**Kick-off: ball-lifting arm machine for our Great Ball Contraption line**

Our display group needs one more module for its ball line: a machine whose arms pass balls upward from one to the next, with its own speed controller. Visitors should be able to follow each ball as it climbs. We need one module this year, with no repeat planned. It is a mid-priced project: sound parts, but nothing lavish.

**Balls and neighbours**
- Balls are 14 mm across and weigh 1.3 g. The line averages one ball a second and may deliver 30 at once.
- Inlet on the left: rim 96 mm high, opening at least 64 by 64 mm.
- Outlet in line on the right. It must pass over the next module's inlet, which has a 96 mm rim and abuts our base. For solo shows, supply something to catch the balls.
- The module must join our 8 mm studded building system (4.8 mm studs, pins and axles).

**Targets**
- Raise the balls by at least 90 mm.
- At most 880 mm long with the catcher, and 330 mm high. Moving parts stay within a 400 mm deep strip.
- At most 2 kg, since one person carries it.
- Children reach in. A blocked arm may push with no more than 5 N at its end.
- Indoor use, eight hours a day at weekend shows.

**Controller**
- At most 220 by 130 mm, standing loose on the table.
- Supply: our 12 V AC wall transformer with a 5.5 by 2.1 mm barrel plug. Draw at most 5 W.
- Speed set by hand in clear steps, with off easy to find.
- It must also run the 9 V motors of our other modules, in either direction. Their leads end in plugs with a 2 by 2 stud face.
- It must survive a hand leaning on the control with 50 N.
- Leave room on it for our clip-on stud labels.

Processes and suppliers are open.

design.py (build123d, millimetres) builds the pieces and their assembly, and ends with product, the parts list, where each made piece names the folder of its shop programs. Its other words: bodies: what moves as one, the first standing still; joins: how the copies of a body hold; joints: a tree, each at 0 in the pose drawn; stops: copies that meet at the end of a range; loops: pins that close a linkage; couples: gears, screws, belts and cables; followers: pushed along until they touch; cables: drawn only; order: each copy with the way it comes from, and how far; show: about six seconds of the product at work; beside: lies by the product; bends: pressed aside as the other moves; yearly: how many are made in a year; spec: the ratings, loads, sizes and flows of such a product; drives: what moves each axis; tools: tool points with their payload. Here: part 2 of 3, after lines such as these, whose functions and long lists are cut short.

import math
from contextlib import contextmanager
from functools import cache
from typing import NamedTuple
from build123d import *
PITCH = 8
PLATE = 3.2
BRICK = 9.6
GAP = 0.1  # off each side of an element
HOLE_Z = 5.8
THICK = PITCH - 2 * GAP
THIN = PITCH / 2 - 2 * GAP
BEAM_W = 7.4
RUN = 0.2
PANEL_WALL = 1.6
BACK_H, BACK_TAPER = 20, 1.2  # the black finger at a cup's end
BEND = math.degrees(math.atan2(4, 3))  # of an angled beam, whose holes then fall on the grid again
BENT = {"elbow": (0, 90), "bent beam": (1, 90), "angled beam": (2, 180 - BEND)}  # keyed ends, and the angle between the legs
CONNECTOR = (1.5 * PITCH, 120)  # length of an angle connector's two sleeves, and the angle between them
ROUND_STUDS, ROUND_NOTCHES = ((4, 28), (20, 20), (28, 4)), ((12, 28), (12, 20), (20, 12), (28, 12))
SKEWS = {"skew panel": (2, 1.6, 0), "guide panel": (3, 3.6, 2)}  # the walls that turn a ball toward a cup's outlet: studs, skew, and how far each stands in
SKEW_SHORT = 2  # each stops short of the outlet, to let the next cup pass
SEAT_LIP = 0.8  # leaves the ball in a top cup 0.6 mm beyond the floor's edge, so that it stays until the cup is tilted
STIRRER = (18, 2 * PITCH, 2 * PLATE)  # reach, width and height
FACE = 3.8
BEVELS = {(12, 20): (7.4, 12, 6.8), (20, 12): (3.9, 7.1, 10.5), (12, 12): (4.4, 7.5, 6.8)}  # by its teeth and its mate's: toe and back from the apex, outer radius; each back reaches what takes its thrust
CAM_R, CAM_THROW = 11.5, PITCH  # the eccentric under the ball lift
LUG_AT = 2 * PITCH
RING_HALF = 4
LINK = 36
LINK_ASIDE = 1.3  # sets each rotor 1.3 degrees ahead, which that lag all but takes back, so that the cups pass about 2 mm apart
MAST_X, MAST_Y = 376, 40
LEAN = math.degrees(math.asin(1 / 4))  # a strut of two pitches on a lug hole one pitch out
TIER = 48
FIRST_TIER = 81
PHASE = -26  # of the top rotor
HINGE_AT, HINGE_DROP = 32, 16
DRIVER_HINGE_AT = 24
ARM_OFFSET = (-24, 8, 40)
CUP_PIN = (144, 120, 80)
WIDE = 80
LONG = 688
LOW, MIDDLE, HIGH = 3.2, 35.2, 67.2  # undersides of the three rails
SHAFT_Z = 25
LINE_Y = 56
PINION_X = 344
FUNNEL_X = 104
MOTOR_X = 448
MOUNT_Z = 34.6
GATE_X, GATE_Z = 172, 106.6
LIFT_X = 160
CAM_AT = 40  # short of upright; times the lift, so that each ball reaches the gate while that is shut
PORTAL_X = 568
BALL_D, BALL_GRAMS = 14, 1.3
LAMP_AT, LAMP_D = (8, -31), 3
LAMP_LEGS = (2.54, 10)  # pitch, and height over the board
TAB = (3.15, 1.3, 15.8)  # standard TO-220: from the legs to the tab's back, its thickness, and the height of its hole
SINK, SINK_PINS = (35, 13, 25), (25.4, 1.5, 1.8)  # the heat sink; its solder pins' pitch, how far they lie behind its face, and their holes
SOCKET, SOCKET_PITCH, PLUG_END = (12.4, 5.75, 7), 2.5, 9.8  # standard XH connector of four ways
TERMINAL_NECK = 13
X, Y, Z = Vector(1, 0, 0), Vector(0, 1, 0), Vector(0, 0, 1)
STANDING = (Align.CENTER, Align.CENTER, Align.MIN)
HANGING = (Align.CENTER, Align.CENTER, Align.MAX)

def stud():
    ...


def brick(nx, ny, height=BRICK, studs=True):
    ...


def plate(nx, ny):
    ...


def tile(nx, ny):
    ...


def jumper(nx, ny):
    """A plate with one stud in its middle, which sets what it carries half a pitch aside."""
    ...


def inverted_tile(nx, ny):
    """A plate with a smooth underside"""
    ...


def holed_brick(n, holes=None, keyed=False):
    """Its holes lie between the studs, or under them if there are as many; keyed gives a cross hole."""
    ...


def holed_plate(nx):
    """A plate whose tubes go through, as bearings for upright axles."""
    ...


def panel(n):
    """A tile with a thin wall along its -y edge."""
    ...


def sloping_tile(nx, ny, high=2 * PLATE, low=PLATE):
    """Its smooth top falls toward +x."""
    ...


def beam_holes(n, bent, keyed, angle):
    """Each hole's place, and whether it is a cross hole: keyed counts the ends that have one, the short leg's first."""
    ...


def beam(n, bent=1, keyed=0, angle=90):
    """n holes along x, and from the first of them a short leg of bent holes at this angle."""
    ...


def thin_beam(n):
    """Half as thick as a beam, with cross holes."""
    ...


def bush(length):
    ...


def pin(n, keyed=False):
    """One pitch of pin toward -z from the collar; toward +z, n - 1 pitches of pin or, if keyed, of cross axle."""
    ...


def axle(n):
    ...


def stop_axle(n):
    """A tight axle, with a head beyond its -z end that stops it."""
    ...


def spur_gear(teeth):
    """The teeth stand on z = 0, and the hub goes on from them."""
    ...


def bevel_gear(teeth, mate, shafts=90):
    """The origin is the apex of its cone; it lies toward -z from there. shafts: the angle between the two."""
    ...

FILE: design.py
@cache
def make_terminal():
    """The controller's outlet: a 2 by 2 block with contact studs and two solder tags, whose neck snaps into the wall."""
    shoulder, catch, half = 3, 0.55, TERMINAL_NECK / 2
    with BuildPart() as piece:
        with Locations((0, 0, shoulder)):
            Box(2 * PITCH - 2 * GAP, 2 * PITCH - 2 * GAP, BRICK - shoulder, align=STANDING)
            Box(TERMINAL_NECK, TERMINAL_NECK, shoulder + 1.5, align=HANGING)
        with BuildSketch(Plane.XZ):
            Polygon((-half, -1.5), (half, -1.5), (half + 0.5, catch), (-half - 0.5, catch), align=None)
        extrude(amount=3, both=True)
        with Locations((0, 0, -1.5)):
            with GridLocations(TERMINAL_NECK - 3.4, 0, 2, 1):
                Box(1.2, TERMINAL_NECK, shoulder + 1.5, align=STANDING, mode=Mode.SUBTRACT)
        with Locations((0, 0, BRICK)):
            with GridLocations(PITCH, PITCH, 2, 2):
                add(stud())
        with GridLocations(3, 0, 2, 1):
            Box(0.5, 2.5, 4, align=HANGING)
    return piece.part


@cache
def make_regulator():
    """Standard TO-220 case, standing on the shoulders of its legs with its tab toward +y."""
    back, thick, hole = TAB
    with BuildPart() as piece:
        with GridLocations(2.54, 0, 3, 1):
            Box(1.5, 0.6, 3, align=STANDING)
        with Locations((0, back, 3)):
            Box(10.2, 4.4, 9.2, align=(Align.CENTER, Align.MAX, Align.MIN))
            Box(10.2, thick, hole, align=(Align.CENTER, Align.MAX, Align.MIN))
        with Locations(Plane((0, back, hole), z_dir=Y)):
            Cylinder(1.8, 2 * thick, mode=Mode.SUBTRACT)
    return piece.part


@cache
def make_heat_sink():
    """Its face lies at y = 0, with a tapped spine between its fins."""
    wide, deep, tall = SINK
    with BuildPart() as piece:
        with BuildSketch():
            Rectangle(wide, 3, align=(Align.CENTER, Align.MIN))
            Rectangle(7, 5.5, align=(Align.CENTER, Align.MIN))
            with GridLocations(wide - 13.2, 0, 2, 1):
                with GridLocations(4, 0, 4, 1):
                    Rectangle(1.2, deep, align=(Align.CENTER, Align.MIN))
        extrude(amount=tall)
        with Locations(Plane((0, 0, TAB[2]), z_dir=Y)):
            Cylinder(1.5, deep, mode=Mode.SUBTRACT)
        with Locations((0, SINK_PINS[1])):
            with GridLocations(SINK_PINS[0], 0, 2, 1):
                Cylinder((SINK_PINS[2] - RUN) / 2, 3, align=HANGING)
    return piece.part


def plug_body(play):
    """The section of the wire plug, with the two ribs that key it."""
    with BuildSketch(mode=Mode.PRIVATE) as section:
        Rectangle(SOCKET[0] - 1.6 + play, SOCKET[1] - 1.6 + play)
        with GridLocations(3 * SOCKET_PITCH, 0, 2, 1):
            Rectangle(1 + play, SOCKET[1] / 2 + play, align=(Align.CENTER, Align.MAX))
    return section.sketch


@cache
def make_socket():
    with BuildPart() as piece:
        Box(*SOCKET, align=STANDING)
        extrude(Plane.XY.offset(2) * plug_body(0), amount=SOCKET[2], mode=Mode.SUBTRACT)
    return piece.part


@cache
def make_wire_plug():
    with BuildPart() as piece:
        extrude(Plane.XY.offset(2) * plug_body(0.04), amount=PLUG_END - 2)
    return piece.part


@cache
def make_lamp():
    with BuildPart() as piece:
        Cylinder(1.9, 1, align=STANDING)
        Cylinder(LAMP_D / 2, 3.66, align=STANDING)
        with Locations((0, 0, 3.66)):
            Sphere(LAMP_D / 2)
        with GridLocations(LAMP_LEGS[0], 0, 2, 1):
            Box(0.5, 0.5, LAMP_LEGS[1], align=HANGING)
    return piece.part


@cache
def make_jack():
    with BuildPart() as piece:
        Cylinder(5, 2, align=STANDING)
        Cylinder(4, 8, align=HANGING)
        Cylinder(3.25, 13, align=HANGING)
        with Locations((0, 0, 2)):
            Cylinder(2.75, 9, align=HANGING, mode=Mode.SUBTRACT)
    return piece.part


@cache
def make_jack_nut():
    with BuildPart() as piece:
        with BuildSketch():
            RegularPolygon(6.5, 6, major_radius=False)
            Circle(4, mode=Mode.SUBTRACT)
        extrude(amount=4)
    return piece.part


@cache
def make_supply_plug():
    """Standard barrel plug, 5.5 by 2.1."""
    with BuildPart() as piece:
        Cylinder(2.77, 8.5, align=HANGING)
        Cone(4.5, 3, 20, align=STANDING)
    return piece.part


@cache
def tapping_screw(length):
    with BuildPart() as piece:
        with BuildSketch(Plane.XZ):
            Polygon((0, -length), (0.3, -length), (1.45, 2.3 - length), (1.45, 0), (2.75, 0), (2.75, 1.4), (1.8, 2.4), (0, 2.4), align=None)
        revolve(axis=Axis.Z)
    return piece.part


def make_screw():
    return tapping_screw(9.5)


def make_short_screw():
    return tapping_screw(6.5)


@cache
def make_tab_screw():
    with BuildPart() as piece:
        with BuildSketch(Plane.XZ):
            Polygon((0, -6), (1.15, -6), (1.5, -5.65), (1.5, 0), (2.8, 0), (2.8, 1.1), (1.6, 2.4), (0, 2.4), align=None)
        revolve(axis=Axis.Z)
    return piece.part


@cache
def make_ball():
    with BuildPart() as piece:
        Sphere(BALL_D / 2)
    return piece.part


# The stock elements, by size

def make_angled_beam_3x7():
    return beam(7, 3, *BENT["angled beam"])


def make_angled_beam_4x4():
    return beam(4, 4, *BENT["angled beam"])


def make_axle_2():
    return axle(2)


def make_axle_3():
    return axle(3)


def make_axle_4():
    return axle(4)


def make_axle_5():
    return axle(5)


def make_axle_6():
    return axle(6)


def make_axle_7():
    return axle(7)


def make_axle_8():
    return axle(8)


def make_axle_10():
    return axle(10)


def make_axle_12():
    return axle(12)


def make_axle_pin():
    return pin(2, keyed=True)


def make_beam_2():
    return beam(2)


def make_beam_3():
    return beam(3)


def make_beam_4():
    return beam(4)


def make_beam_5():
    return beam(5)


def make_beam_7():
    return beam(7)


def make_beam_9():
    return beam(9)


def make_beam_11():
    return beam(11)


def make_beam_13():
    return beam(13)


def make_beam_15():
    return beam(15)


def make_bent_beam_2x4():
    return beam(4, 2, *BENT["bent beam"])


def make_bent_beam_3x5():
    return beam(5, 3, *BENT["bent beam"])


def make_bent_beam_3x7():
    return beam(7, 3, *BENT["bent beam"])


def make_bevel_gear_12():
    return bevel_gear(12, 20)


def make_bevel_gear_20():
    return bevel_gear(20, 12)


def make_brick_1x1():
    return brick(1, 1)


def make_brick_1x2():
    return brick(2, 1)


def make_brick_1x3():
    return brick(3, 1)


def make_brick_1x4():
    return brick(4, 1)


def make_brick_1x8():
    return brick(8, 1)


def make_brick_1x10():
    return brick(10, 1)


def make_brick_2x2():
    return brick(2, 2)


def make_brick_2x4():
    return brick(4, 2)


def make_brick_2x8():
    return brick(8, 2)


def make_brick_2x10():
    return brick(10, 2)


def make_bush():
    return bush(PITCH)


def make_elbow_2x4():
    return beam(4, 2, *BENT["elbow"])


def make_elbow_3x3():
    return beam(3, 3, *BENT["elbow"])


def make_gear_8():
    return spur_gear(8)


def make_gear_12():
    return spur_gear(12)


def make_gear_14():
    return spur_gear(14)


def make_gear_20():
    return spur_gear(20)


def make_half_bush():
    return bush(PITCH / 2)


def make_holed_brick_1x2():
    return holed_brick(2)


def make_holed_brick_1x4():
    return holed_brick(4)


def make_holed_brick_1x6():
    return holed_brick(6)


def make_holed_brick_1x8():
    return holed_brick(8)


def make_holed_brick_1x10():
    return holed_brick(10)


def make_holed_brick_1x14():
    return holed_brick(14)


def make_holed_brick_1x16():
    return holed_brick(16)


def make_holed_plate_2x4():
    return holed_plate(4)


def make_holed_plate_2x8():
    return holed_plate(8)


def make_inverted_tile_2x2():
    return inverted_tile(2, 2)


def make_joiner():
    return bush(2 * PITCH)


def make_jumper_1x2():
    return jumper(2, 1)


def make_keyed_brick_1x2():
    return holed_brick(2, keyed=True)


def make_long_pin():
    return pin(3)


def make_mitre_gear_12():
    return bevel_gear(12, 12, 90 + STIRRER_AXIS.direction.get_angle(Z))


def make_panel_1x2():
    return panel(2)


def make_panel_1x3():
    return panel(3)


def make_panel_1x4():
    return panel(4)


def make_pin():
    return pin(2)


def make_plate_1x1():
    return plate(1, 1)


def make_plate_1x2():
    return plate(2, 1)


def make_plate_1x3():
    return plate(3, 1)


def make_plate_1x4():
    return plate(4, 1)


def make_plate_1x6():
    return plate(6, 1)


def make_plate_1x8():
    return plate(8, 1)


def make_plate_1x10():
    return plate(10, 1)


def make_plate_1x12():
    return plate(12, 1)


def make_plate_2x2():
    return plate(2, 2)


def make_plate_2x4():
    return plate(4, 2)


def make_plate_2x8():
    return plate(8, 2)


def make_plate_2x10():
    return plate(10, 2)


def make_plate_2x12():
    return plate(12, 2)


def make_plate_3x3():
    return plate(3, 3)


def make_plate_3x4():
    return plate(4, 3)


def make_plate_3x5():
    return plate(5, 3)


def make_plate_4x4():
    return plate(4, 4)


def make_plate_4x6():
    return plate(6, 4)


def make_plate_4x8():
    return plate(8, 4)


def make_plate_4x10():
    return plate(10, 4)


def make_plate_4x12():
    return plate(12, 4)


def make_plate_5x9():
    return plate(9, 5)


def make_plate_10x12():
    return plate(12, 10)


def make_sloping_tile_2x2():
    return sloping_tile(2, 2)


def make_sloping_tile_2x8():
    return sloping_tile(8, 2)


def make_sloping_tile_2x10():
    return sloping_tile(10, 2)


def make_stop_axle_2():
    return stop_axle(2)


def make_stop_axle_5():
    return stop_axle(5)


def make_thin_beam_3():
    return thin_beam(3)


def make_thin_beam_4():
    return thin_beam(4)


def make_thin_beam_5():
    return thin_beam(5)


def make_tile_1x1():
    return tile(1, 1)


def make_tile_1x2():
    return tile(2, 1)


def make_tile_1x3():
    return tile(3, 1)


def make_tile_1x4():
    return tile(4, 1)


def make_tile_1x6():
    return tile(6, 1)


def make_tile_1x8():
    return tile(8, 1)


def make_tile_2x4():
    return tile(4, 2)


def make_twin_brick_1x2():
    return holed_brick(2, holes=2)


# Building: each call puts one copy in, and notes its place, its body, its step and what it grips

HEIGHTS = {"plate": PLATE, "holed plate": PLATE, "tile": PLATE, "inverted tile": PLATE, "brick": BRICK, "holed brick": BRICK, "twin brick": BRICK, "keyed brick": BRICK}
MATES = {frozenset(("stud", "socket")): "press", frozenset(("lip", "hole")): "snap", frozenset(("tight", "hole")): "press"}
places, copies, bodies, joins, order = {}, {}, {"frame": []}, [], []
grips, ribs, crosses = {}, [], []
now = {"frame": Location(), "body": "frame", "steps": order}


def frame(origin, x=X, z=Z):
    return Plane(Vector(origin), x_dir=x, z_dir=z).location


def point(at, place=None):
    return ((now["frame"] if place is None else place) * Pos(Vector(at))).position


def direction(way, place=None):
    return point(way, place) - point((0, 0, 0), place)


def listed(vector, digits=4):
    return [round(v, digits) for v in vector]


def way_in(way, travel):
    """way: the side from which a piece comes, or a list of its moves outward."""
    return {"path": [listed(direction(move)) for move in way]} if isinstance(way, list) else {"from": listed(direction(way)), "travel": travel}


@contextmanager
def within(place=Location(), body=None):
    """What is put in here is placed from this frame, on this body."""
    before = dict(now)
    now.update(frame=now["frame"] * place, body=body or now["body"])
    yield
    now.update(before)


@contextmanager
def aside(name, way, travel=2 * PITCH):
    """What is put in here is built aside first, and goes in as one."""
    steps, outer = [], now["steps"]
    now["steps"] = steps
    yield
    now["steps"] = outer
    outer += [{"group": name, "steps": steps}, {"put": ["@" + name], **way_in(way, travel)}]


def put(piece, place, own=(), way=None, travel=1.5 * PITCH):
    """own: its grips, each as kind, point and the side from which the piece comes onto it."""
    place = now["frame"] * place
    places.setdefault(piece, []).append(place)
    copy, body, found = f"{piece}-{len(places[piece])}", now["body"], []
    copies[copy] = place
    bodies.setdefault(body, []).append(copy)
    for kind, at, toward in own:
        at, toward = point(at, place), direction(toward, place)
        if kind == "rib":
            ribs.append((copy, body, at, toward))
            found += [(other, "press", -toward) for other, on, centre in crosses if on == body and on_rib(centre, at, toward)]
        elif kind == "cross":
            crosses.append((copy, body, at))
            found += [(other, "press", along) for other, on, start, along in ribs if on == body and on_rib(at, start, along)]
        else:
            met = grips.setdefault((body, *(round(v + 0.137) for v in at)), [])
            for other, other_kind, other_toward in met:
                if how := MATES.get(frozenset((kind, other_kind))):
                    found.append((other, how, -other_toward if kind == "hole" else toward))
            met.append((copy, kind, toward))
    joins.extend([copy, other, how] for other, how in {other: how for other, how, _ in found}.items())
    gripped = found and direction(found[0][2], now["frame"].inverse()).normalized()
    now["steps"].append({"put": [copy], **(way_in(way or gripped or Z, travel) if now["steps"] else {})})
    return copy


def on_rib(at, start, along):
    reach = (at - start).dot(along.normalized())
    return -GAP < reach < along.length + GAP and (at - start - along.normalized() * reach).length < GAP


def cells(nx, ny, z=0):
    return [((i - (nx - 1) / 2) * PITCH, (j - (ny - 1) / 2) * PITCH, z) for i in range(nx) for j in range(ny)]


def lay(colour, family, x, y, z, nx, ny, turn=None, way=None, travel=1.5 * PITCH):
    """A studded element that covers nx by ny studs from the corner x, y; turn sets one that has a front."""
    long, wide = max(nx, ny), min(nx, ny)
    own = [("socket", at, Z) for at in cells(long, wide) if family != "inverted tile"]
    if family in HEIGHTS and family != "tile" or family == "finger bracket":
        own += [("stud", at, -Z) for at in cells(long, wide, HEIGHTS.get(family, PLATE))]
    if family == "jumper":
        own += [("stud", (0, 0, PLATE), -Z)]
    if family in ("holed brick", "twin brick", "keyed brick"):
        own += [("cross" if family == "keyed brick" else "hole", at, Y) for at in cells(long - (family != "twin brick"), 1, HOLE_Z)]
    place = Location((x + nx * PITCH / 2, y + ny * PITCH / 2, z), 90 * (ny > nx) if turn is None else turn)
    return put(f"{colour} {family}" + f" {wide}x{long}" * (family not in ("finger bracket", "curved brick")), place, own, way, travel)


def stack(colour, x, y, z, nx, ny, *families):
    for family in families:
        lay(colour, family, x, y, z, nx, ny)
        z += HEIGHTS[family]


def row(colour, family, x, y, z, lengths, along=X):
    """Elements one stud wide, end to end."""
    for n in lengths:
        lay(colour, family, x, y, z, *((n, 1) if along == X else (1, n)))
        x, y = x + along.X * n * PITCH, y + along.Y * n * PITCH


def set_beam(colour, n, start, along, axis, bent=1, way=None, travel=2.5 * PITCH, family="bent beam"):
    """n holes from start along a direction; a short leg points toward axis cross along."""
    own = [("cross" if crossed else "hole", place.position, Z) for place, crossed in beam_holes(n, bent, *BENT[family])]
    return put(f"{colour} beam {n}" if bent == 1 else f"{colour} {family} {bent}x{n}", frame(start, along, axis), own, way, travel)


def set_bent(colour, n, bent, corner, along, short, way=None, family="bent beam"):
    return set_beam(colour, n, corner, along, along.cross(short), bent, way, family=family)


def on_studs(holes, up=1):
    return [(kind, place.position + Z * z, Z * up) for place in holes for kind, z in (("socket", -up * THICK / 2), ("hole", 0))]


def kerb(colour, n, x, y, z, along):
    """A beam pressed flat onto a few studs, which its holes grip, from the stud cell at x, y."""
    return put(f"{colour} beam {n}", frame((x + PITCH / 2, y + PITCH / 2, z + THICK / 2), along, Z), on_studs([Pos(i * PITCH, 0) for i in range(n)]), travel=2.5 * PITCH)


def together():
    """The last two copies are one bought unit, and go in as one."""
    last = now["steps"].pop()
    now["steps"][-1]["put"] += last["put"]


def set_thin(colour, n, start, along, axis, way):
    return put(f"{colour} thin beam {n}", frame(start, along, axis), [("cross", (i * PITCH, 0, 0), Z) for i in range(n)], way)


def square_to(axis):
    return Y if abs(axis.X) > 0.5 else X


def set_pin(colour, collar, axis, n=2, keyed=False, way=None):
    """Its short end points against the axis from the collar, and n - 1 pitches point along it."""
    own = [("lip", (0, 0, -PITCH / 2), Z)]
    if keyed:
        own += [("rib", (0, 0, 0), Z * (n - 1) * PITCH)]
    else:
        own += [("lip", (0, 0, (i + 0.5) * PITCH), -Z) for i in range(n - 1)]
    name = f"{colour} {'long ' * (n > 2)}{'axle ' * keyed}pin"
    return put(name, frame(collar, square_to(axis), axis), own, way)


def set_stop_pin(colour, head, axis):
    own = [("lip", (0, 0, (i + 0.5) * PITCH), -Z) for i in range(3)]
    return put(f"{colour} stop pin", frame(head, square_to(axis), axis), own, -axis, 3.5 * PITCH)


def set_axle(colour, n, start, axis, way, across=None, travel=None, family="axle"):
    """A cross axle from start along the axis; across is the way of one rib.
    It is fed in a pitch at a time, and each bush or gear is held before its tip in turn; the order shows them all in place first"""
    place = frame(Vector(start) + axis * n * PITCH / 2, across or square_to(axis), axis)
    own = [("rib", (0, 0, -n * PITCH / 2), Z * n * PITCH)]
    if family == "stop axle":
        own += [("tight", (0, 0, i * PITCH), -Z) for i in range(-((n - 1) // 2), (n + 1) // 2)]
    return put(f"{colour} {family} {n}", place, own, way, travel or n * PITCH + 4)


def set_bush(colour, length, start, axis, way, across=None, travel=1.5 * PITCH):
    """A half bush, bush or joiner from start along the axis."""
    name = {4: "half bush", 8: "bush", 16: "joiner"}[length]
    own = [("cross", (0, 0, z), Z) for z in ((-PITCH / 2, PITCH / 2) if length > PITCH else (0,))]
    return put(f"{colour} {name}", frame(Vector(start) + axis * length / 2, across or square_to(axis), axis), own, way, travel)


def set_gear(colour, teeth, place, way):
    return put(f"{colour} gear {teeth}", place, [("cross", (0, 0, FACE / 2), Z)], way, 3 * PITCH)


def set_bevel(teeth, mate, place, way=Z):
    return put(f"Tan {'mitre' if teeth == mate else 'bevel'} gear {teeth}", place, [("cross", (0, 0, -sum(BEVELS[teeth, mate][:2]) / 2), Z)], way)


def meshed(driver, driver_teeth, wheel, teeth, pitch_point):
    """The wheel's place, turned about its axis until its teeth fall into the driver's gaps."""
    def angle(place):
        at = point(pitch_point, place.inverse())
        return math.degrees(math.atan2(at.Y, at.X))

    sense = 1 if direction(Z, driver).dot(direction(Z, wheel)) > -0.5 else -1
    return wheel * Rot(0, 0, (angle(wheel) + (sense * driver_teeth * angle(driver) - 180) / teeth) % (360 / teeth))


def set_corner(corner, crossed, pinned, way, colour="Grey"):
    own = [("cross", (x, 0, 0), Z) for x in (PITCH, 2 * PITCH)] + [("hole", (0, 0, z), X) for z in (PITCH, 2 * PITCH)]
    return put(f"{colour} corner block", frame(corner, crossed, pinned), own, way, 2.5 * PITCH)


def set_offset(place):
    return put("Black offset connector", place, [("cross", (0, 0, 0), Z)] + [("hole", (x, 0, 0), Y) for x in (PITCH, 2 * PITCH)], Y)


def set_ring(colour, name, place):
    own = [("hole", (x, y, PITCH), X) for x in (-LUG_AT, LUG_AT) for y in (-PITCH, 0, PITCH)]
    return put(f"{colour} {name}", place, own, direction(Z, place))


def apex(a, to_a, b, to_b):
    """In a plane: the point at these distances from a and b, on the left of the way from a to b."""
    a, b = Vector(a), Vector(b)
    span, along = (b - a).length, (b - a).normalized()
    foot = (to_a**2 - to_b**2 + span**2) / (2 * span)
    return a + along * foot + Z.cross(along) * math.sqrt(to_a**2 - foot**2)


def propped(hinge, under, x, z):
    """The frame of a hinged lane whose underside, so far above its hinge, lies on the edge of a ledge to its left."""
    dx, dz = x - hinge.X, z - hinge.Z
    return Location(hinge, (0, math.degrees(math.atan2(dx, dz) + math.acos(under / math.hypot(dx, dz))), 0))


SIDES = (0, WIDE - PITCH)
RAIL_HOLES = [z + HOLE_Z for z in (LOW, MIDDLE, HIGH)]
DECK = HIGH + BRICK
named = {}


# Base: feet, lower rails and the cross walls that carry the shafts

def build_floor():
    for x, n in ((0, 2), (112, 4), (160, 4), (192, 2), (288, 4), (416, 4), (544, 4), (672, 2)):
        lay("Black", "plate", x, 0, 0, n, 10)
    row("Black", "holed brick", 0, SIDES[1], LOW, (16, 6, 16, 16, 16, 16))
    row("Black", "holed brick", 0, SIDES[0], LOW, (16, 6, 16, 16, 16, 16))
    for x in (0, LONG - PITCH):
        lay("Black", "holed brick", x, PITCH, LOW, 1, 8)
    for xs in ((152, 160), (320, 336, 352), (400, 416), (456, 464)):  # doublers inside the front rail
        for x in xs:
            set_pin("Blue", (x, PITCH, RAIL_HOLES[0]), Y)
        set_beam("Black", (xs[-1] - xs[0]) // PITCH + 1, (xs[0], 1.5 * PITCH, RAIL_HOLES[0]), X, Y)
    top = LOW + BRICK
    for x in (192, 424, 440):
        stack("Black", x, PITCH, LOW, 1, 8, "brick", "plate", "plate", "holed brick")
    stack("Black", 120, PITCH, LOW, 1, 8, "brick", "plate", "plate", "holed brick")
    stack("Black", 248, 0, top, 1, 10, "plate", "plate", "holed brick")
    for x in (320, 360):
        lay("Black", "plate", x, 0, top, 1, 10)
        lay("Black", "plate", x, 0, top + PLATE, 1, 1)
        row("Black", "plate", x, MAST_Y, top + PLATE, (3, 2), Y)
    lay("Black", "plate", 320, PITCH, top + PLATE, 6, 4)  # bridges these two walls, and carries the level turntable's left wall
    lay("Black", "holed brick", 320, 0, SHAFT_Z - HOLE_Z, 1, 10)
    lay("Black", "plate", 400, 0, top, 2, 10)
    lay("Black", "brick", 400, 16, top + PLATE, 2, 4)
    lay("Black", "brick", 400, 64, top + PLATE, 2, 1)
    lay("Black", "holed brick", 360, MAST_Y, SHAFT_Z - HOLE_Z, 1, 4)
    stack("Black", 368, 0, top, 3, 1, "plate", "plate")
    stack("Black", 360, 0, SHAFT_Z - HOLE_Z, 4, 1, "holed brick", "plate", "plate")
    lay("Black", "holed plate", PINION_X - PITCH, LINE_Y - PITCH, top, 2, 4)
    stack("Black", PINION_X - PITCH, SIDES[1], top + PLATE, 2, 1, "brick", "plate", "plate")


def build_mast():
    """Two long holed bricks on end, with their studs toward -x, clamped at the foot by two axles. A plate and two thin beams splice them."""
    with aside("mast", Z, 5 * PITCH):
        with within(frame((MAST_X + HOLE_Z, MAST_Y - PITCH / 2, 17), Z, -X)):
            row("Black", "holed brick", 0, 0, 0, (16, 16))
            lay("Black", "plate", 12 * PITCH, 0, -PLATE, 8, 1)
        set_pin("Blue", (MAST_X, MAST_Y - PITCH / 2, 33), Y, 3, way=-Y)
        for y, way in ((MAST_Y - PITCH, -Y), (MAST_Y + PITCH, Y)):
            set_beam("Black", 4, (MAST_X, y, RAIL_HOLES[0]), Z, Y, way=way)
    set_bush("Dark grey", 4, (MAST_X, PITCH, RAIL_HOLES[0]), Y, Z)
    for x in (MAST_X - PITCH, MAST_X + PITCH):
        set_pin("Blue", (x, PITCH, SHAFT_Z), Y)
    set_beam("Black", 3, (MAST_X - PITCH, 1.5 * PITCH, SHAFT_Z), X, Y, travel=10)
    set_thin("Dark grey", 3, (MAST_X, 26, RAIL_HOLES[0]), Z, Y, Z)
    for length, y in ((8, 52), (4, 68)):
        set_bush("Dark grey", length, (MAST_X, y, RAIL_HOLES[0]), Y, Z)
    set_axle("Black", 10, (MAST_X, 0, RAIL_HOLES[0]), Y, -Y)
    set_bush("Dark grey", 8, (MAST_X, 16, SHAFT_Z), Y, Z)
    set_axle("Black", 6, (MAST_X, 4, SHAFT_Z), Y, -Y)


# The stack's geometry

def tier(k):
    """The fixed frame of leaning turntable k: its origin is the middle hole of the lower lugs, which lies on the mast."""
    return Location((MAST_X, MAST_Y, FIRST_TIER + k * TIER), (0, -LEAN * (-1) ** k, 0))


def link_ball(low, high, hub):
    """Where two equal links from these hinges meet; the upper one swings in a plane parallel to its hub's axis."""
    out, up, span = direction(Y, hub), direction(Z, hub), low - high
    out *= math.copysign(1, out.dot(high - hub.position))
    angle = math.atan2(span.dot(up), span.dot(out)) + math.acos(span.length**2 / (2 * LINK * math.hypot(span.dot(out), span.dot(up))))
    return high + (out * math.cos(angle) + up * math.sin(angle)) * LINK


def scissor(k):
    """The lower hinge, the upper hinge and the ball of scissor k."""
    low, high = (point(at, hub) for at, hub in zip(HINGES[k], HUBS[k:]))
    return low, high, link_ball(low, high, HUBS[k + 1])


ROTORS = ["driver", "rotor 1", "rotor 2", "rotor 3"]
# Below and above. Between two rotors the hinges all but mirror each other, which keeps the rotors in step within 0.3 degrees.
HINGES = [((0, -DRIVER_HINGE_AT, PITCH), (-LINK_ASIDE, -HINGE_AT, 0))]
HINGES += [[(side * (PITCH / 2 + aside), side * HINGE_AT, -HINGE_DROP) for aside in (0, LINK_ASIDE)] for side in (1, -1)]
HUBS = [Location((MAST_X, MAST_Y, MOUNT_Z + 2 * PITCH), PHASE)] + [tier(k) * Location((0, 0, 2 * PITCH), PHASE) for k in range(3)]
for below in (2, 1, 0):  # from the top down, each hub turns until its fork meets the ball
    for _ in range(8):
        seen = point(scissor(below)[2], HUBS[below].inverse())
        HUBS[below] *= Rot(0, 0, math.degrees((HINGES[below][0][0] - seen.X) / seen.Y))


# Gearing: motor 8:24 with the slip clutch, bevels 12:20, pinion 14:56.
# The branch, 20:12 and 12:20, turns the hopper shaft once for each arm: it works the ball lift and, by mitre gears, the stirrer.

TURNTABLE = HUBS[0] * Pos(0, 0, -PITCH)
GUIDES = HIGH - PLATE - 2 * BRICK  # the course of the pillars that ties them across, under the hopper's floor
HOPPER_HINGE = Vector(116, 0, GUIDES + BRICK + HOLE_Z)
HOPPER_FLOOR = propped(HOPPER_HINGE, BRICK - HOLE_Z, 2 * PITCH - GAP, HIGH + PLATE)
STIRRER_AXIS = Axis(point((-PITCH, MAST_Y, 0), HOPPER_FLOOR), direction(Z, HOPPER_FLOOR))  # square to the floor
BEVEL_APEX, STIRRER_APEX = Vector(PINION_X, LINE_Y, SHAFT_Z), STIRRER_AXIS.intersect(Plane.XY.offset(SHAFT_Z))
PINION = meshed(TURNTABLE, 56, frame((PINION_X, LINE_Y, MOUNT_Z + PITCH + GAP + FACE), X, -Z), 14, (Vector(PINION_X, LINE_Y) * 56 + Vector(MAST_X, MAST_Y) * 14) / 70)
PINION_BEVEL = frame(BEVEL_APEX, direction(X, PINION), Z)
LINE_BEVEL = meshed(PINION_BEVEL, 20, frame(BEVEL_APEX, Y, -X), 12, BEVEL_APEX + (10, 0, -6))
BRANCH_BEVEL = meshed(PINION_BEVEL, 20, frame(BEVEL_APEX, Y, X), 12, BEVEL_APEX + (-10, 0, -6))
LINE_WHEEL = frame((432 + GAP, LINE_Y, SHAFT_Z), direction(X, LINE_BEVEL), X)
MOTOR_PINION = meshed(LINE_WHEEL, 24, frame((432 + GAP, MAST_Y, SHAFT_Z), Y, X), 8, (432, MAST_Y + 4, SHAFT_Z))
BRANCH_WHEEL = frame((200 + GAP, LINE_Y, SHAFT_Z), direction(X, BRANCH_BEVEL), X)
HOPPER_WHEEL = meshed(BRANCH_WHEEL, 12, frame((200 + GAP, MAST_Y, SHAFT_Z), Z.rotate(Axis.X, CAM_AT), X), 20, (200, MAST_Y + 10, SHAFT_Z))
HOPPER_BEVEL = frame(STIRRER_APEX, direction(X, HOPPER_WHEEL), -X)
STIRRER_BEVEL = meshed(HOPPER_BEVEL, 12, frame(STIRRER_APEX, Y, STIRRER_AXIS.direction), 12, STIRRER_APEX + (6, 0, -6))
LIFTED = CAM_THROW * (1 + direction(X, HOPPER_WHEEL).Z)


def build_gearing():
    with within(body="pinion shaft"):
        named["pinion bevel"] = set_bevel(20, 12, PINION_BEVEL)
    with within(body="line shaft"):
        rib = direction(X, LINE_BEVEL)
        named["line bevel"] = set_bevel(12, 20, LINE_BEVEL)
        for x in (356, 368):
            set_bush("Dark grey", 4, (x, LINE_Y, SHAFT_Z), X, Z, rib)
        with aside("clutch", Z, 3 * PITCH):
            named["line wheel"] = put("White clutch wheel", LINE_WHEEL)
            put("Grey clutch hub", LINE_WHEEL, [("cross", (0, 0, FACE), Z)], X)
        set_axle("Black", 12, (352, LINE_Y, SHAFT_Z), X, X, rib)
    with within(body="branch shaft"):
        rib = direction(X, BRANCH_BEVEL)
        named["branch bevel"] = set_bevel(12, 20, BRANCH_BEVEL)
        set_bush("Dark grey", 4, (328, LINE_Y, SHAFT_Z), X, Z, rib)
        set_axle("Black", 12, (240, LINE_Y, SHAFT_Z), X, -X, rib)
        set_bush("Dark grey", 16, (232, LINE_Y, SHAFT_Z), X, -X, rib)
        named["branch wheel"] = set_gear("Dark grey", 12, BRANCH_WHEEL, Z)
        set_axle("Black", 6, (192, LINE_Y, SHAFT_Z), X, -X, rib)
    with within(body="hopper shaft"):
        rib = direction(X, HOPPER_WHEEL)
        named["hopper wheel"] = set_gear("Dark grey", 20, HOPPER_WHEEL, X)
        named["cam"] = put("Dark grey eccentric", frame((LIFT_X + PITCH, MAST_Y, SHAFT_Z), rib, X), [("cross", (0, 0, 0), Z)], Z, 4 * PITCH)
        named["hopper bevel"] = set_bevel(12, 12, HOPPER_BEVEL)
        for x in (STIRRER_APEX.X + BEVELS[12, 12][1], 128, 188):  # the first takes the mitre gear's thrust, and the others locate the shaft between its walls
            set_bush("Dark grey", 4, (x, MAST_Y, SHAFT_Z), X, Z, rib)
        set_axle("Black", 12, (110, MAST_Y, SHAFT_Z), X, -X, rib)
    lay("Black", "holed plate", PINION_X - PITCH, LINE_Y - PITCH, MIDDLE - PLATE, 2, 4)
    with within(body="pinion shaft"):
        set_axle("Grey", 5, (PINION_X, LINE_Y, MOUNT_Z + PITCH + RING_HALF - 5 * PITCH), Z, Z, direction(X, PINION))


def build_turntable():
    """The level turntable: friction pins through a spacer fix each lug of its plain ring to a wall, which stands on jumpers"""
    floor = MOUNT_Z - HOLE_Z
    for y, level in ((8, 3), (16, 2)):
        lay("Black", "plate", 336, y, floor - level * PLATE, 2, 4)
    for x, ys in ((336, (16, 24, 32, 40)), (400, (16, 24, 32, 40, 64))):
        for y in ys:
            lay("Black", "jumper", x, y, floor - PLATE, 2, 1)
    with aside("level turntable", Z, 240):
        plain = set_ring("Dark grey", "plain ring", frame(TURNTABLE.position, X, -Z))
        with within(body="driver"):
            named["toothed ring 0"] = set_ring("Grey", "toothed ring", TURNTABLE)
        joins.append([named["toothed ring 0"], plain, "snap"])
        for side, pins, start, studs in ((-1, 2, 16, 4), (1, 3, 8, 8)):
            lug, first = MAST_X + side * LUG_AT, MAST_Y - PITCH
            for n in range(pins):
                set_pin("Black", (lug + side * PITCH / 2, first + n * PITCH, MOUNT_Z), X * side, 3)
            set_beam("Black", pins, (lug + side * PITCH, first, MOUNT_Z), Y, X)
            lay("Black", "holed brick", lug + side * 2 * PITCH - PITCH / 2, start, floor, 1, studs, way=X * side)
    with within(body="pinion shaft"):
        named["pinion"] = set_gear("Dark grey", 14, PINION, Z)


def build_motor():
    with within(body="motor shaft"):
        rib = direction(X, MOTOR_PINION)
        named["motor pinion"] = set_gear("Dark grey", 8, MOTOR_PINION, -Y)
        set_axle("Grey", 4, (MOTOR_X - 3 * PITCH, MAST_Y, SHAFT_Z), X, X, rib)
    for y in (MAST_Y - PITCH, MAST_Y + PITCH):
        set_pin("Black", (MOTOR_X, y, SHAFT_Z), X)
    face = (MOTOR_X + GAP, MAST_Y, SHAFT_Z)
    put("Motor case", frame(face, Y, -X), [("hole", (x, 0, -THICK / 2), Z) for x in (-PITCH, PITCH)], X)
    with within(body="motor shaft"):
        put("Motor output", frame(face, rib, -X), [("cross", (0, 0, -PITCH / 2), Z)], X)
    together()


PLUNGER = Pos(LIFT_X, MAST_Y - PITCH, SHAFT_Z + CAM_R - CAM_THROW + LIFTED)
PLUNGER_TOP = 3 * PLATE + 2 * BRICK

def build_hopper_floor():
    """Plates and tiles, pinned between two pillars. It lies on a ledge at its high end and falls between the rails, and runs on as a lane."""
    for y in SIDES:
        lay("Black", "brick", 112, y, GUIDES, 2, 1)
    lay("Black", "brick", 128, 0, GUIDES, 2, 10)
    lay("Black", "tile", PITCH, PITCH, HIGH, 1, 8)
    with aside("hopper floor", Z, 5 * PITCH):
        with within(HOPPER_FLOOR):
            z = BRICK - HOLE_Z
            lay("Black", "holed plate", -24, MAST_Y - PITCH, z, 8, 2)
            lay("Slate", "tile", 0, PITCH, z + PLATE, 1, 8)
            for y in (8, 48):
                lay("Black", "plate", -24, y, z, 4, 3)
            named["low lane"] = lay("Slate", "tile", PITCH, MAST_Y - PITCH, z + PLATE, 4, 2)
            rows = {y: (0, (4, 3, 6) if y % 16 else (6, 4, 3)) for y in (8, 16, 24, 48, 56, 64)} | {y: (-16, (4, 4, 3)) for y in (32, 40)}
            for course, plates in enumerate((((-40, 2), (-72, 4)), ((-104, 4),), ())):
                for y, (end, lengths) in rows.items():
                    lay("Slate", "tile", end - sum(lengths[: course + 1]) * PITCH, y, z + PLATE, lengths[course], 1)
                for x, n in plates:
                    lay("Black", "plate", x, PITCH, z, n, 8)
            with aside("stirrer's hanger", -Z):  # carries the lower bearing of its shaft
                lay("Black", "keyed brick", -PITCH, 24, -HOLE_Z, 2, 1)
                set_axle("Black", 4, (0, 24, 0), Y, Y)
                set_thin("Black", 4, (0, 34, 0), -Z, Y, Y)
                set_axle("Red", 2, (0, 32, -3 * PITCH), Y, Y)
                set_offset(frame((0, MAST_Y, -3 * PITCH), -X, Y))
                set_thin("Black", 4, (0, 46, 0), -Z, Y, Y)
                lay("Black", "keyed brick", -PITCH, 48, -HOLE_Z, 2, 1, way=Y)
            for y in (8, 64):
                lay("Black", "holed brick", -PITCH, y, -HOLE_Z, 2, 1)
        for y, out in zip(SIDES, (-Y, Y)):
            set_pin("Black", HOPPER_HINGE + Y * (y + PITCH * (out == -Y)), out)
            lay("Black", "twin brick", 112, y, GUIDES + BRICK, 2, 1, way=out)
    for y, inner in zip(SIDES, (0, 48)):
        lay("Black", "brick", 128, y, GUIDES + BRICK, 2, 1)
        lay("Black", "plate", 112, y, HIGH - PLATE, 2, 1)
        lay("Black", "plate", 128, inner, HIGH - PLATE, 2, 4)
    with within(body="stirrer"):  # it shakes the balls at the lane's mouth, where they would arch
        rib, up = direction(X, STIRRER_BEVEL), STIRRER_AXIS.direction
        floor = STIRRER_AXIS.position + up * (BRICK - HOLE_Z + 2 * PLATE + GAP)
        set_axle("Grey", 8, floor + up * (STIRRER[2] - 8 * PITCH), up, up, rib)
        put("Slate stirrer", frame(floor, rib, up), [("cross", (0, 0, THIN / 2), Z)], up)
        named["stirrer bevel"] = set_bevel(12, 12, STIRRER_BEVEL, -up)
        set_bush("Dark grey", 4, STIRRER_APEX - up * BEVELS[12, 12][1], -up, -up, rib, PITCH)


def build_lift():
    """A plunger that stands on the eccentric, in a shaft of bricks. It lifts one ball at a time from the low lane to the gate's."""
    lay("Black", "brick", LIFT_X + 2 * PITCH, 0, GUIDES, 2, 10)
    for y, inner, beside in zip(SIDES, (0, 48), (24, 48)):
        lay("Black", "brick", LIFT_X, inner, GUIDES, 2, 4)
        lay("Black", "brick", LIFT_X, y, GUIDES + BRICK, 4, 1)
        lay("Black", "brick", LIFT_X - PITCH, beside, GUIDES + BRICK, 4, 1)
        lay("Black", "plate", LIFT_X, inner, HIGH - PLATE, 4, 4)
    lay("Black", "brick", LIFT_X - PITCH, 24, GUIDES, 1, 4, travel=4)
    stack("Black", LIFT_X + 2 * PITCH, MAST_Y - PITCH, GUIDES + BRICK, 2, 2, "brick", "plate", "plate")
    named["lane"] = lay("Black", "lane tile", LIFT_X + 2 * PITCH, MAST_Y - PITCH, HIGH + PLATE, 2, 2)
    with within(PLUNGER, "lift"):
        with aside("plunger", Z, 5 * PITCH):
            named["plunger foot"] = lay("Black", "inverted tile", 0, 0, 0, 2, 2)
            stack("Black", 0, 0, PLATE, 2, 2, "brick", "brick", "plate", "plate")
            lay("Black", "sloping tile", 0, 0, PLUNGER_TOP, 2, 2)


def build_frame():
    """Pillars and upper rails, locked to the lower rails by pinned uprights."""
    top = LOW + BRICK
    for x in (0, LONG - 2 * PITCH):
        lay("Black", "plate", x, 0, top, 2, 10)
    for y in SIDES:
        for x in (0, LONG - 2 * PITCH):
            stack("Black", x, y, top + PLATE, 2, 1, *["brick"] * 5)
        for x in (112, 160):
            stack("Black", x, y, top, 4, 1, "plate", *["brick"] * 3)
        for x, n in ((192, 2), (288, 4), (416, 4), (544, 4)):
            stack("Black", x, y, top, n, 1, "plate", "brick", "brick")
        stack("Black", 560, y, MIDDLE, 2, 1, *["brick"] * 3)
        row("Black", "holed brick", 192, y, MIDDLE, (14, 16, 16))
        for x, n in ((288, 4), (416, 4), (544, 2)):
            lay("Black", "plate", x, y, MIDDLE + BRICK, n, 1)
    for x in (0, 560, LONG - 2 * PITCH):
        lay("Black", "plate", x, 0, HIGH - PLATE, 2, 10)
    build_hopper_floor()
    build_lift()
    for y in SIDES:
        for x in (0, 560):
            lay("Black", "holed brick", x, y, HIGH, 16, 1)
    lay("Black", "holed brick", 128, SIDES[1], HIGH, 8, 1)
    with aside("lane deck front", Z):
        lay("Black", "holed brick", 128, 0, HIGH, 8, 1)
        for x in (152, 160):
            set_pin("Blue", (x, PITCH, RAIL_HOLES[2]), Y)
        lay("Black", "holed brick", 128, PITCH, HIGH, 8, 1)
    for x in (0, LONG - PITCH):
        lay("Black", "holed brick", x, PITCH, HIGH, 1, 8)
    uprights = [(x, 9, (0, 8)) for x in (8, 120, 136, 168, 184)] + [(x, 5, (0, 4)) for x in (200, 296, 312, 424, 440, 552)] + [(PORTAL_X, 15, (0, 8))]
    for x, n, pinned in uprights:
        upright(x, n, pinned)


def upright(x, n, pinned):
    for face, out in ((0, -Y), (WIDE, Y)):
        for hole in pinned:
            set_pin("Blue" if (x, hole, face) == (424, 0, 0) else "Black", (x, face, RAIL_HOLES[0] + hole * PITCH), out)
        set_beam("Black", n, (x, face + out.Y * PITCH / 2, RAIL_HOLES[0]), Z, Y)


# The rotor stack

def set_link(k, end, way, bushes, studs, start, axle_way):
    """The fork link at the lower end of scissor k, or the ball link at its upper end, with its axle and the bushes beside it."""
    (_, v, w), hub = HINGES[k][end], HUBS[k + end]
    hinge, ball = (point(at, hub.inverse()) for at in (scissor(k)[end], scissor(k)[2]))
    name, along = f"{('fork', 'ball')[end]} link {k + 1}", (ball - hinge).normalized()
    along = (along - X * along.X).normalized()
    with within(body=name):
        for length, u in bushes:
            set_bush("Grey", length, (u, v, w), X, way, along)
        named[name] = put(("Dark grey fork link", "Grey ball link")[end], frame(hinge, along, along.cross(X) * -math.copysign(1, v)), [("cross", (0, 0, 0), Y)], way)
        set_axle("Grey", studs, (start, v, w), X, axle_way, along)
    if end:
        joins.append([named[name], named[f"fork link {k + 1}"], "snap"])


CENTRING = ((4, -20), (8, -16), (8, 8), (4, 16))  # bushes that hold a link midway between bearings six pitches apart


def build_driver():
    with within(HUBS[0], "driver"):
        for s in (1, -1):
            for hole in (0, -PITCH):
                set_pin("Black", (s * 20, hole, 0), X * s)
            set_bent("Dark grey", 4, 2, (s * 24, -DRIVER_HINGE_AT, 0), Y, Z, family="elbow")
        set_link(0, 0, Z, CENTRING, 7, -28, X)


BALL_R = BALL_D / 2
BACK_LEAN = (PLATE + BALL_R) * math.tan(math.radians(BACK_TAPER))
OFF_WALL = GAP + PANEL_WALL + math.sqrt(BALL_R**2 - (BALL_R - BRICK + PLATE) ** 2)  # from a panel's back to a ball that leans on it


def set_skew(family, u, v, z):
    n = SKEWS[family][0]
    return put(f"Grey {family}", Location((u + PITCH / 2, v + n * PITCH / 2, z), 90), [("socket", at, Z) for at in cells(n, 1)])


def off_skew(along):
    """From a skew panel's back to a ball that leans on it, so far along it."""
    n, skew, inset = SKEWS["skew panel"]
    slant = math.atan(skew / (n * PITCH - 2 * GAP - SKEW_SHORT))
    return GAP + inset + PANEL_WALL + skew - (along - GAP) * math.tan(slant) + (OFF_WALL - GAP - PANEL_WALL) / math.cos(slant)


def first_cup():
    """Takes the ball at the gate. As it rises the ball rolls inward, and the skew wall sends it out toward +v."""
    u, v = CUP_PIN[0] - 12, ARM_OFFSET[0] - 20
    lay("Grey", "twin brick", u, v + 8, -HOLE_Z, 2, 1)
    z = BRICK - HOLE_Z
    lay("Grey", "plate", u, v, z, 4, 3)
    lay("Grey", "plate", u, v, z + PLATE, 3, 3)
    lay("Grey", "plate", u + 24, v, z + PLATE, 2, 4)
    z += 2 * PLATE
    lay("Grey", "panel", u, v, z, 1, 3, 90)
    skew = set_skew("skew panel", u + 8, v, z)
    wall = lay("Grey", "panel", u + 16, v, z, 3, 1, 0)
    lay("Grey", "panel", u + 24, v + 24, z, 2, 1, 180)
    lay("Black", "panel", u + 32, v + 8, z, 1, 2, 90)
    put("Grey rail tile", Location((u + 16, v + 20, z), 90), [("socket", at, Z) for at in cells(1, 2)])
    floors = [lay("Grey", "tile", u + 16, v + 8, z, 1, 1), lay("Grey", "tile", u + 24, v + 8, z, 1, 2)]
    v, w = v + OFF_WALL, z + PLATE + BALL_R
    return {0: ((u + 8 + off_skew(OFF_WALL), v, w), [floors[0], wall, skew]), 3: ((u + 28, v, w), [floors[1], wall])}


def second_cup():
    """Takes the ball over its -v wall, and gives it on toward +v."""
    u, v = CUP_PIN[1] - 20, ARM_OFFSET[1] - 12
    lay("Grey", "twin brick", u + 8, v, -HOLE_Z, 2, 1)
    z = BRICK - HOLE_Z
    lay("Grey", "plate", u, v, z, 5, 3)
    lay("Grey", "plate", u, v, z + PLATE, 4, 3)
    lay("Grey", "plate", u + 32, v, z + PLATE, 1, 1)
    lay("Black", "finger bracket", u + 32, v + 8, z + PLATE, 2, 2)
    z += 2 * PLATE
    lay("Grey", "plate", u, v, z, 1, 3)
    lay("Grey", "curved brick", u, v + 8, z + PLATE, 1, 2, 270)
    stack("Grey", u, v, z + PLATE, 1, 1, "brick", "tile")
    set_skew("guide panel", u + 8, v, z)
    lay("Grey", "panel", u + 16, v, z, 3, 1, 0)
    lay("Grey", "panel", u + 32, v + 16, z, 2, 1, 180)
    lay("Grey", "tile", u + 16, v + 8, z, 4, 1)
    lay("Grey", "tile", u + 16, v + 16, z, 2, 1)
    return {}


def third_cup():
    """Takes the ball over its low -v wall, and holds it between the floor's edge and the black back. Over the chute it rolls inward, and drops through the gap."""
    u, v = CUP_PIN[2] - 12, ARM_OFFSET[2] - 12
    z = BRICK - HOLE_Z
    lay("Grey", "twin brick", u, v + 16, -HOLE_Z, 2, 1)
    lay("Grey", "plate", u, v + 16, z, 6, 1)
    lay("Grey", "plate", u + 16, v + 16, z - PLATE, 3, 1)
    back = lay("Black", "finger bracket", u + 40, v + 8, z - PLATE, 2, 2)
    lay("Grey", "plate", u + 16, v + 16, z - 2 * PLATE, 2, 1)
    lay("Grey", "plate", u + 32, v + 8, z - 2 * PLATE, 2, 2)
    lay("Grey", "plate", u + 32, v, z - PLATE, 1, 2)
    floor = put("Grey seat tile", Pos(u + 40, v + 12, z), [("socket", at, Z) for at in cells(2, 1)])
    near = lay("Grey", "panel", u + 32, v, z, 2, 1, 0)
    lay("Grey", "plate", u + 40, v, z - PLATE, 1, 1)
    far = lay("Grey", "panel", u + 16, v + 16, z + PLATE, 4, 1, 180)
    lay("Grey", "panel", u + 8, v, z + PLATE, 1, 3, 90)
    lay("Grey", "tile", u, v, z + PLATE, 1, 3)
    lay("Grey", "plate", u, v, z, 2, 2)
    end, out = u + 48 - GAP, u + 56 + GAP + BACK_LEAN - BALL_R
    w = z + PLATE + math.sqrt(BALL_R**2 - (out - end - SEAT_LIP) ** 2)
    off_corner = math.sqrt(BALL_R**2 - (out - end) ** 2 - (w - z - 2 * PLATE) ** 2)
    seated, just_taken = (out, v + 16 + GAP - off_corner, w), (end - PITCH / 4, v + OFF_WALL, z + PLATE + BALL_R)
    return {2: (seated, [floor, far, back]), 3: (just_taken, [floor, near])}


def set_hanger(side, way=None):
    """A bent beam inside a side beam, which carries a link's hinge below the turntable."""
    set_bent("Grey", 3, 3, (LUG_AT, side * HINGE_AT, 0), -side * Y, -Z, way or [-X * (PITCH - 1.5 * GAP), Y * side * 2 * PITCH], "elbow")


def first_hub(hung):
    """One side: a beam on the lug, an arm in line with it on a fish plate, and an arm on a corner block."""
    for v in (-8, 0):
        set_pin("Blue", (20, v, 0), X, 3)
    set_pin("Black", (20, 8, 0), X)
    set_beam("Grey", 9, (24, -HINGE_AT, 0), Y, X)
    set_corner((32, -16, 0), X, Y, X)
    for u in (40, 48):
        set_pin("Black", (u, -20, 0), Y, keyed=True, way=-Y)
    arms = [set_beam("Grey", 15, (32, ARM_OFFSET[0], 0), X, Y)]
    if hung > 0:
        for v in (24, 32):
            set_pin("Blue", (28, v, 0), -X, 3)
    else:
        for v in (16, 24):  # the link's axle takes the side beam's end hole, so this fish plate reaches further in
            set_pin("Black", (28, v, 0), X)
        for v in (-24, -32):
            set_pin("Black", (20, v, 0), X)
    set_hanger(hung)
    set_beam("Grey", 5 if hung > 0 else 7, (32, 56, 0), -Y, X)
    for v in (48, 56):
        set_pin("Black", (28, v, 0), X)
    return arms + [set_beam("Grey", 13, (24, 48, 0), Y, X)]


def second_hub(hung):
    """It has hinges on both sides, and one arm inside a hanger."""
    with aside(f"side of rotor 2 {'ab'[hung > 0]}", X, 3 * PITCH):
        set_beam("Grey", 9, (24, -HINGE_AT, 0), Y, X)
        for v in (24, 32):
            set_pin("Black", (20, v, 0), X)
            set_pin("Blue", (20, -v, 0), -X, 3)
        for side in (1, -1):
            set_hanger(side, -X)
        arms = [set_beam("Grey", 15, (ARM_OFFSET[1], -16, 0), -Y, X)]
        for v in (0, 8):
            set_pin("Black", (20, v, 0), X)
    for v in (-8, -16):
        set_pin("Black", (28, v, 0), X)
    set_corner((32, 0, 0), X, -Y, X)
    for u in (40, 48):
        set_pin("Black", (u, 4, 0), -Y, keyed=True, way=Y)
    return arms + [set_beam("Grey", 13, (32, ARM_OFFSET[1], 0), X, Y)]


def third_hub(hung):
    """Its arms hang one pitch lower, on bent beams."""
    set_pin("Black", (20, -8, 0), X)
    for v in (0, 8):
        set_pin("Blue", (20, v, 0), X, 3)
    set_beam("Grey", 9, (24, -HINGE_AT, 0), Y, X)
    for v in (16, 32):
        set_pin("Black", (20, -hung * v, 0), X)
    set_hanger(-hung)
    for v in (-24, 24):
        set_pin("Blue", (28, v, 0), X, 3)
    set_bent("Grey", 4, 2, (32, -24, 0), Y, -Z)
    set_bent("Grey", 4, 2, (32, 32, 0), -Y, -Z)
    for v in (-8, 16):
        set_pin("Black", (36, v, 0), X)
    for v in (-24, 16):
        set_beam("Grey", 3, (40, v, 0), Y, X)
    for v in (-24, 32):
        set_pin("Black", (36, v, -PITCH), -X, keyed=True)
    arms = [set_beam("Grey", 15, (ARM_OFFSET[2], 32, -PITCH), -Y, X)]
    for v in (16, 24):
        set_pin("Black", (44, v, -PITCH), X)
    set_corner((48, 32, -PITCH), X, -Y, X)
    for u in (56, 64):
        set_pin("Black", (u, 36, -PITCH), -Y, keyed=True, way=Y)
    return arms + [set_beam("Grey", 5, (48, ARM_OFFSET[2], -PITCH), X, Y)]


def set_hinge(k, end):
    """A link on an axle between a rotor's hangers, or for the lowest between its side beams; bushes keep it in place."""
    _, v, w = HINGES[k][end]
    side = math.copysign(1, v)
    if w:
        set_link(k, end, Y * side, [(8, -(2 * side + 1) * PITCH / 2)], 5, -20, X * side)
    else:
        set_link(k, end, Y * side, CENTRING, 7, -28, -X)


def build_rotor(k):
    """Its turntable is lowered over the mast and fixed without play by a stop axle, two struts and a friction pin; the arms and links are then pinned on."""
    lean, hub, pivot = (-1) ** k, (first_hub, second_hub, third_hub)[k], tier(k).position
    foot, head = pivot - Z * 2 * PITCH, point((-lean * PITCH, 0, 0), tier(k))
    with aside(f"turntable {k + 1}", [Z * PITCH, X * (3 if lean > 0 else -2), Z * (240 - k * TIER)]):
        plain = set_ring("Dark grey", "plain ring", tier(k) * frame((0, 0, PITCH), Y, -Z))
        for s in (-1, 1):
            with aside(f"strut {k + 1}{'ab'[s > 0]}", -Y * s, PITCH):
                set_beam("Dark grey", 3, foot + Y * s * PITCH, head - foot, Y)
                set_pin("Black", head + Y * s * 12, Y * s, way=Y * s)
        with within(HUBS[k + 1], ROTORS[k + 1]):
            joins.append([set_ring("Black", "toothed ring", Pos(0, 0, -PITCH)), plain, "snap"])
    if k == 1:  # the mast's splice lies inside this ring: a thin beam on each side ties the pivot to the upper brick
        for s in (-1, 1):
            set_thin("Black", 4, pivot + Y * s * 6, Z, Y, Z)
        set_axle("Grey", 2, pivot + (0, -PITCH, 3 * PITCH), Y, -Y, family="stop axle")
    for length, y in ((4, -12), (4, 8)) if k == 1 else ((8, -12), (8, 4)):
        set_bush("Dark grey", length, pivot + Y * y, Y, X * lean - Z)
    set_axle("Grey", 5, pivot - Y * 20, Y, -Y, family="stop axle")
    set_stop_pin("Blue", foot + Y * 12, -Y)
    with within(HUBS[k + 1], ROTORS[k + 1]):
        for turn, hung in ((0, 1), (180, -1)):
            with within(Rot(0, 0, turn)):
                named.setdefault(f"arms {k + 1}", []).extend(hub(hung))
        for j, end in ((k, 1), (k + 1, 0))[: 3 - k]:
            set_hinge(j, end)


def arm_frame(rotor, arm):
    return HUBS[rotor] * Location((0, 0, -PITCH * (rotor == 3)), 90 * arm)


def build_cups(k):
    cup, side = (first_cup, second_cup, third_cup)[k], (-Y, -Y, Y)[k]
    for arm in range(4):
        with within(arm_frame(k + 1, arm), ROTORS[k + 1]):
            for u in (CUP_PIN[k] - PITCH, CUP_PIN[k]):
                set_pin("Black" if k == 1 else "Blue", Vector(u, ARM_OFFSET[k], 0) + side * PITCH / 2, side)
            with aside(f"cup {k + 1}.{arm + 1}", side):
                named[f"seat {k + 1}.{arm + 1}"] = cup().get(arm)


# Hopper, lane and gate

def build_hopper():
    lay("Black", "brick", 128, 16, HIGH, 8, 2)
    lay("Black", "brick", 128, 48, HIGH, 8, 2)
    lay("Black", "brick", 128, 64, HIGH, 8, 1)
    row("Slate", "brick", 0, PITCH, DECK, (4, 4), Y)
    for y in SIDES:
        row("Slate", "brick", 0, y, DECK, (1, 2, 2, 2, 2, 2, 2))
    lay("Slate", "plate", 0, 0, DECK + BRICK, 1, 10)
    lay("Slate", "plate", 0, PITCH, DECK + BRICK + PLATE, 1, 8)
    for y, inward, turn in ((0, 24, 270), (SIDES[1], 48, 0)):
        row("Slate", "plate", PITCH, y, DECK + BRICK, (12,))
        row("Slate", "plate", 0, y, DECK + BRICK + PLATE, (10, 3))
        own = [("socket", (*at, 0), Z) for at in ROUND_STUDS] + [("stud", (*at, BRICK), -Z) for at in ROUND_STUDS]
        for z in (DECK, DECK + BRICK):
            put("Slate round wall", Location((FUNNEL_X, inward + PITCH * (y == 0), z), turn), own)
        row("Slate", "tile", 0, y, DECK + BRICK + 2 * PLATE, (6, 6))
        lay("Slate", "plate", 96, y, DECK + BRICK + 2 * PLATE, 1, 1)
        lay("Slate", "curved brick", 96, y, DECK + 2 * BRICK, 2, 1, 0)
        stack("Slate", 136, inward, DECK, 2, 1, "brick", "brick")
        lay("Slate", "tile", 128, inward, DECK + 2 * BRICK, 3, 1)
    lay("Slate", "tile", 0, PITCH, DECK + BRICK + 2 * PLATE, 1, 8)
    for y, turn in ((24, 0), (48, 180)):
        lay("Black", "tile", 152, y, DECK, 3, 1)
        stack("Black", 176, y, DECK, 2, 1, "plate", "plate")
        lay("Black", "panel", 176, y, DECK + 2 * PLATE, 2, 1, turn)


GATE_TILT = BEND - math.degrees(math.asin((GATE_Z - DECK - THICK - BEAM_W / 2) / (3 * PITCH)))  # with the lever's knee on its rest
GATE = Location((GATE_X, 0, GATE_Z), (0, -GATE_TILT, 0)) * Pos(X.rotate(Axis.Y, BEND) * 3 * PITCH + X * 3 * PITCH)  # from the block's axle


def build_gate():
    """An angled lever hangs from a post. Its block holds the ball at the lane's end, and each arm lifts it by the finger."""
    lay("Black", "twin brick", GATE_X - 1.5 * PITCH, 56, DECK, 2, 1)
    named["gate rest"] = kerb("Black", 2, 176, 56, DECK, X)
    for x in (GATE_X - PITCH, GATE_X):
        set_pin("Black", (x, 64, DECK + HOLE_Z), Y)
    set_bent("Black", 4, 2, (GATE_X, 68, DECK + HOLE_Z), Z, -X, Y, "elbow")
    with within(GATE, "gate"):
        with aside("gate lever", Z, 4 * PITCH):
            named["gate lever"] = set_bent("Black", 4, 4, (-3 * PITCH, 60, 0), X, Z, family="angled beam")
            set_axle("Grey", 6, (0, 28, 0), Y, Y)
            for y, length in ((48, PITCH), (44, PITCH // 2)):  # they keep the block clear of a ball that is left in a cup
                set_bush("Dark grey", length, (0, y, 0), Y, -Y, travel=4 * PITCH)
            with within(frame((-HOLE_Z, 0, 0), -Z, X)):
                for y in (36, 28):
                    lay("Dark grey", "keyed brick", -PITCH, y, 0, 2, 1, way=-Y, travel=3.5 * PITCH)
            set_offset(frame((0, 68, 0), X, Y))
            for colour, x in (("Blue", PITCH), ("Black", 2 * PITCH)):
                set_pin(colour, (x, 68, PITCH / 2), Z, keyed=True, way=Z)
            for z in (6, 10):
                set_thin("Black", 5, (PITCH, 68, z), X, Z, Z)
            (sleeve, angle), head = CONNECTOR, Vector(5 * PITCH, 68, PITCH / 2)
            knee, down = head - Z * sleeve, Z.rotate(Axis.X, angle)
            set_axle("Red", 2, head - Z * PITCH, Z, Z)
            put("Black angle connector", frame(knee, Z, X), [("cross", X.rotate(Axis.Z, turn) * PITCH, Z) for turn in (0, angle)], -Z)
            named["finger"] = set_axle("Dark grey", 7, knee + down * (sleeve - PITCH), down, down, X, 2 * PITCH)
    with within(body="gate"):
        rib = X.rotate(Axis.Y, BEND - GATE_TILT)
        set_axle("Tan", 3, (GATE_X, 56, GATE_Z), Y, Y, rib)
        set_bush("Dark grey", 4, (GATE_X, 72, GATE_Z), Y, Y, rib)


# Switchback under the ramp's foot, and the open tray over the bin

def build_switchback():
    set_pin("Black", (PORTAL_X, 0, 89), Y, keyed=True)  # a bracket on the portal's leg carries the return lane
    set_pin("Black", (PORTAL_X, 0, 105), Y)
    set_bent("Black", 5, 3, (PORTAL_X, 4, 105), X, -Z)
    for y in SIDES:
        lay("Black", "brick", 624, y, DECK, 8, 1)
    for x in (632, 648):
        lay("Black", "holed brick", x, -32, DECK + BRICK, 1, 14)
    z = DECK + 2 * BRICK
    lay("Black", "plate", 632, 24, z, 6, 4)
    lay("Black", "plate", 632, 24, z + PLATE, 2, 4)
    for x, level in ((648, 1), (584, 2)):  # outlet lane, toward +x
        lay("Black", "plate", x, 24, z + level * PLATE, 8, 4)
        lay("Black", "sloping tile", x, 32, z + (level + 1) * PLATE, 8, 2, 0)
    for y in (24, 48):
        for x in (648, 688):
            lay("Black", "plate", x, y, z + 2 * PLATE, 2, 1)
        kerb("Black", 7, 648, y, z + 3 * PLATE, X)
    for x in (592, 632):
        stack("Black", x, 48, z + 3 * PLATE, 2, 1, "plate", "plate")
    kerb("Black", 7, 592, 48, z + 5 * PLATE, X)
    lay("Black", "plate", 624, 24, z + 3 * PLATE, 3, 1)
    kerb("Black", 3, 624, 24, z + 4 * PLATE, X)
    lay("Black", "plate", 592, 24, z + 3 * PLATE, 4, 1)
    lay("Black", "plate", 592, -32, z + 4 * PLATE, 4, 8)  # return lane, toward +y
    lay("Black", "sloping tile", 600, -48, z + 5 * PLATE, 2, 10, 90)
    for y in (-32, 16):
        stack("Black", 592, y, z + 5 * PLATE, 1, 2, "plate", "plate")
    build_turn(z)
    kerb("Black", 11, 592, -48, z + 7 * PLATE, Y)
    for y in (-24, 16):
        lay("Black", "plate", 616, y, z + 5 * PLATE, 1, 2)
    kerb("Black", 7, 616, -24, z + 6 * PLATE, Y)
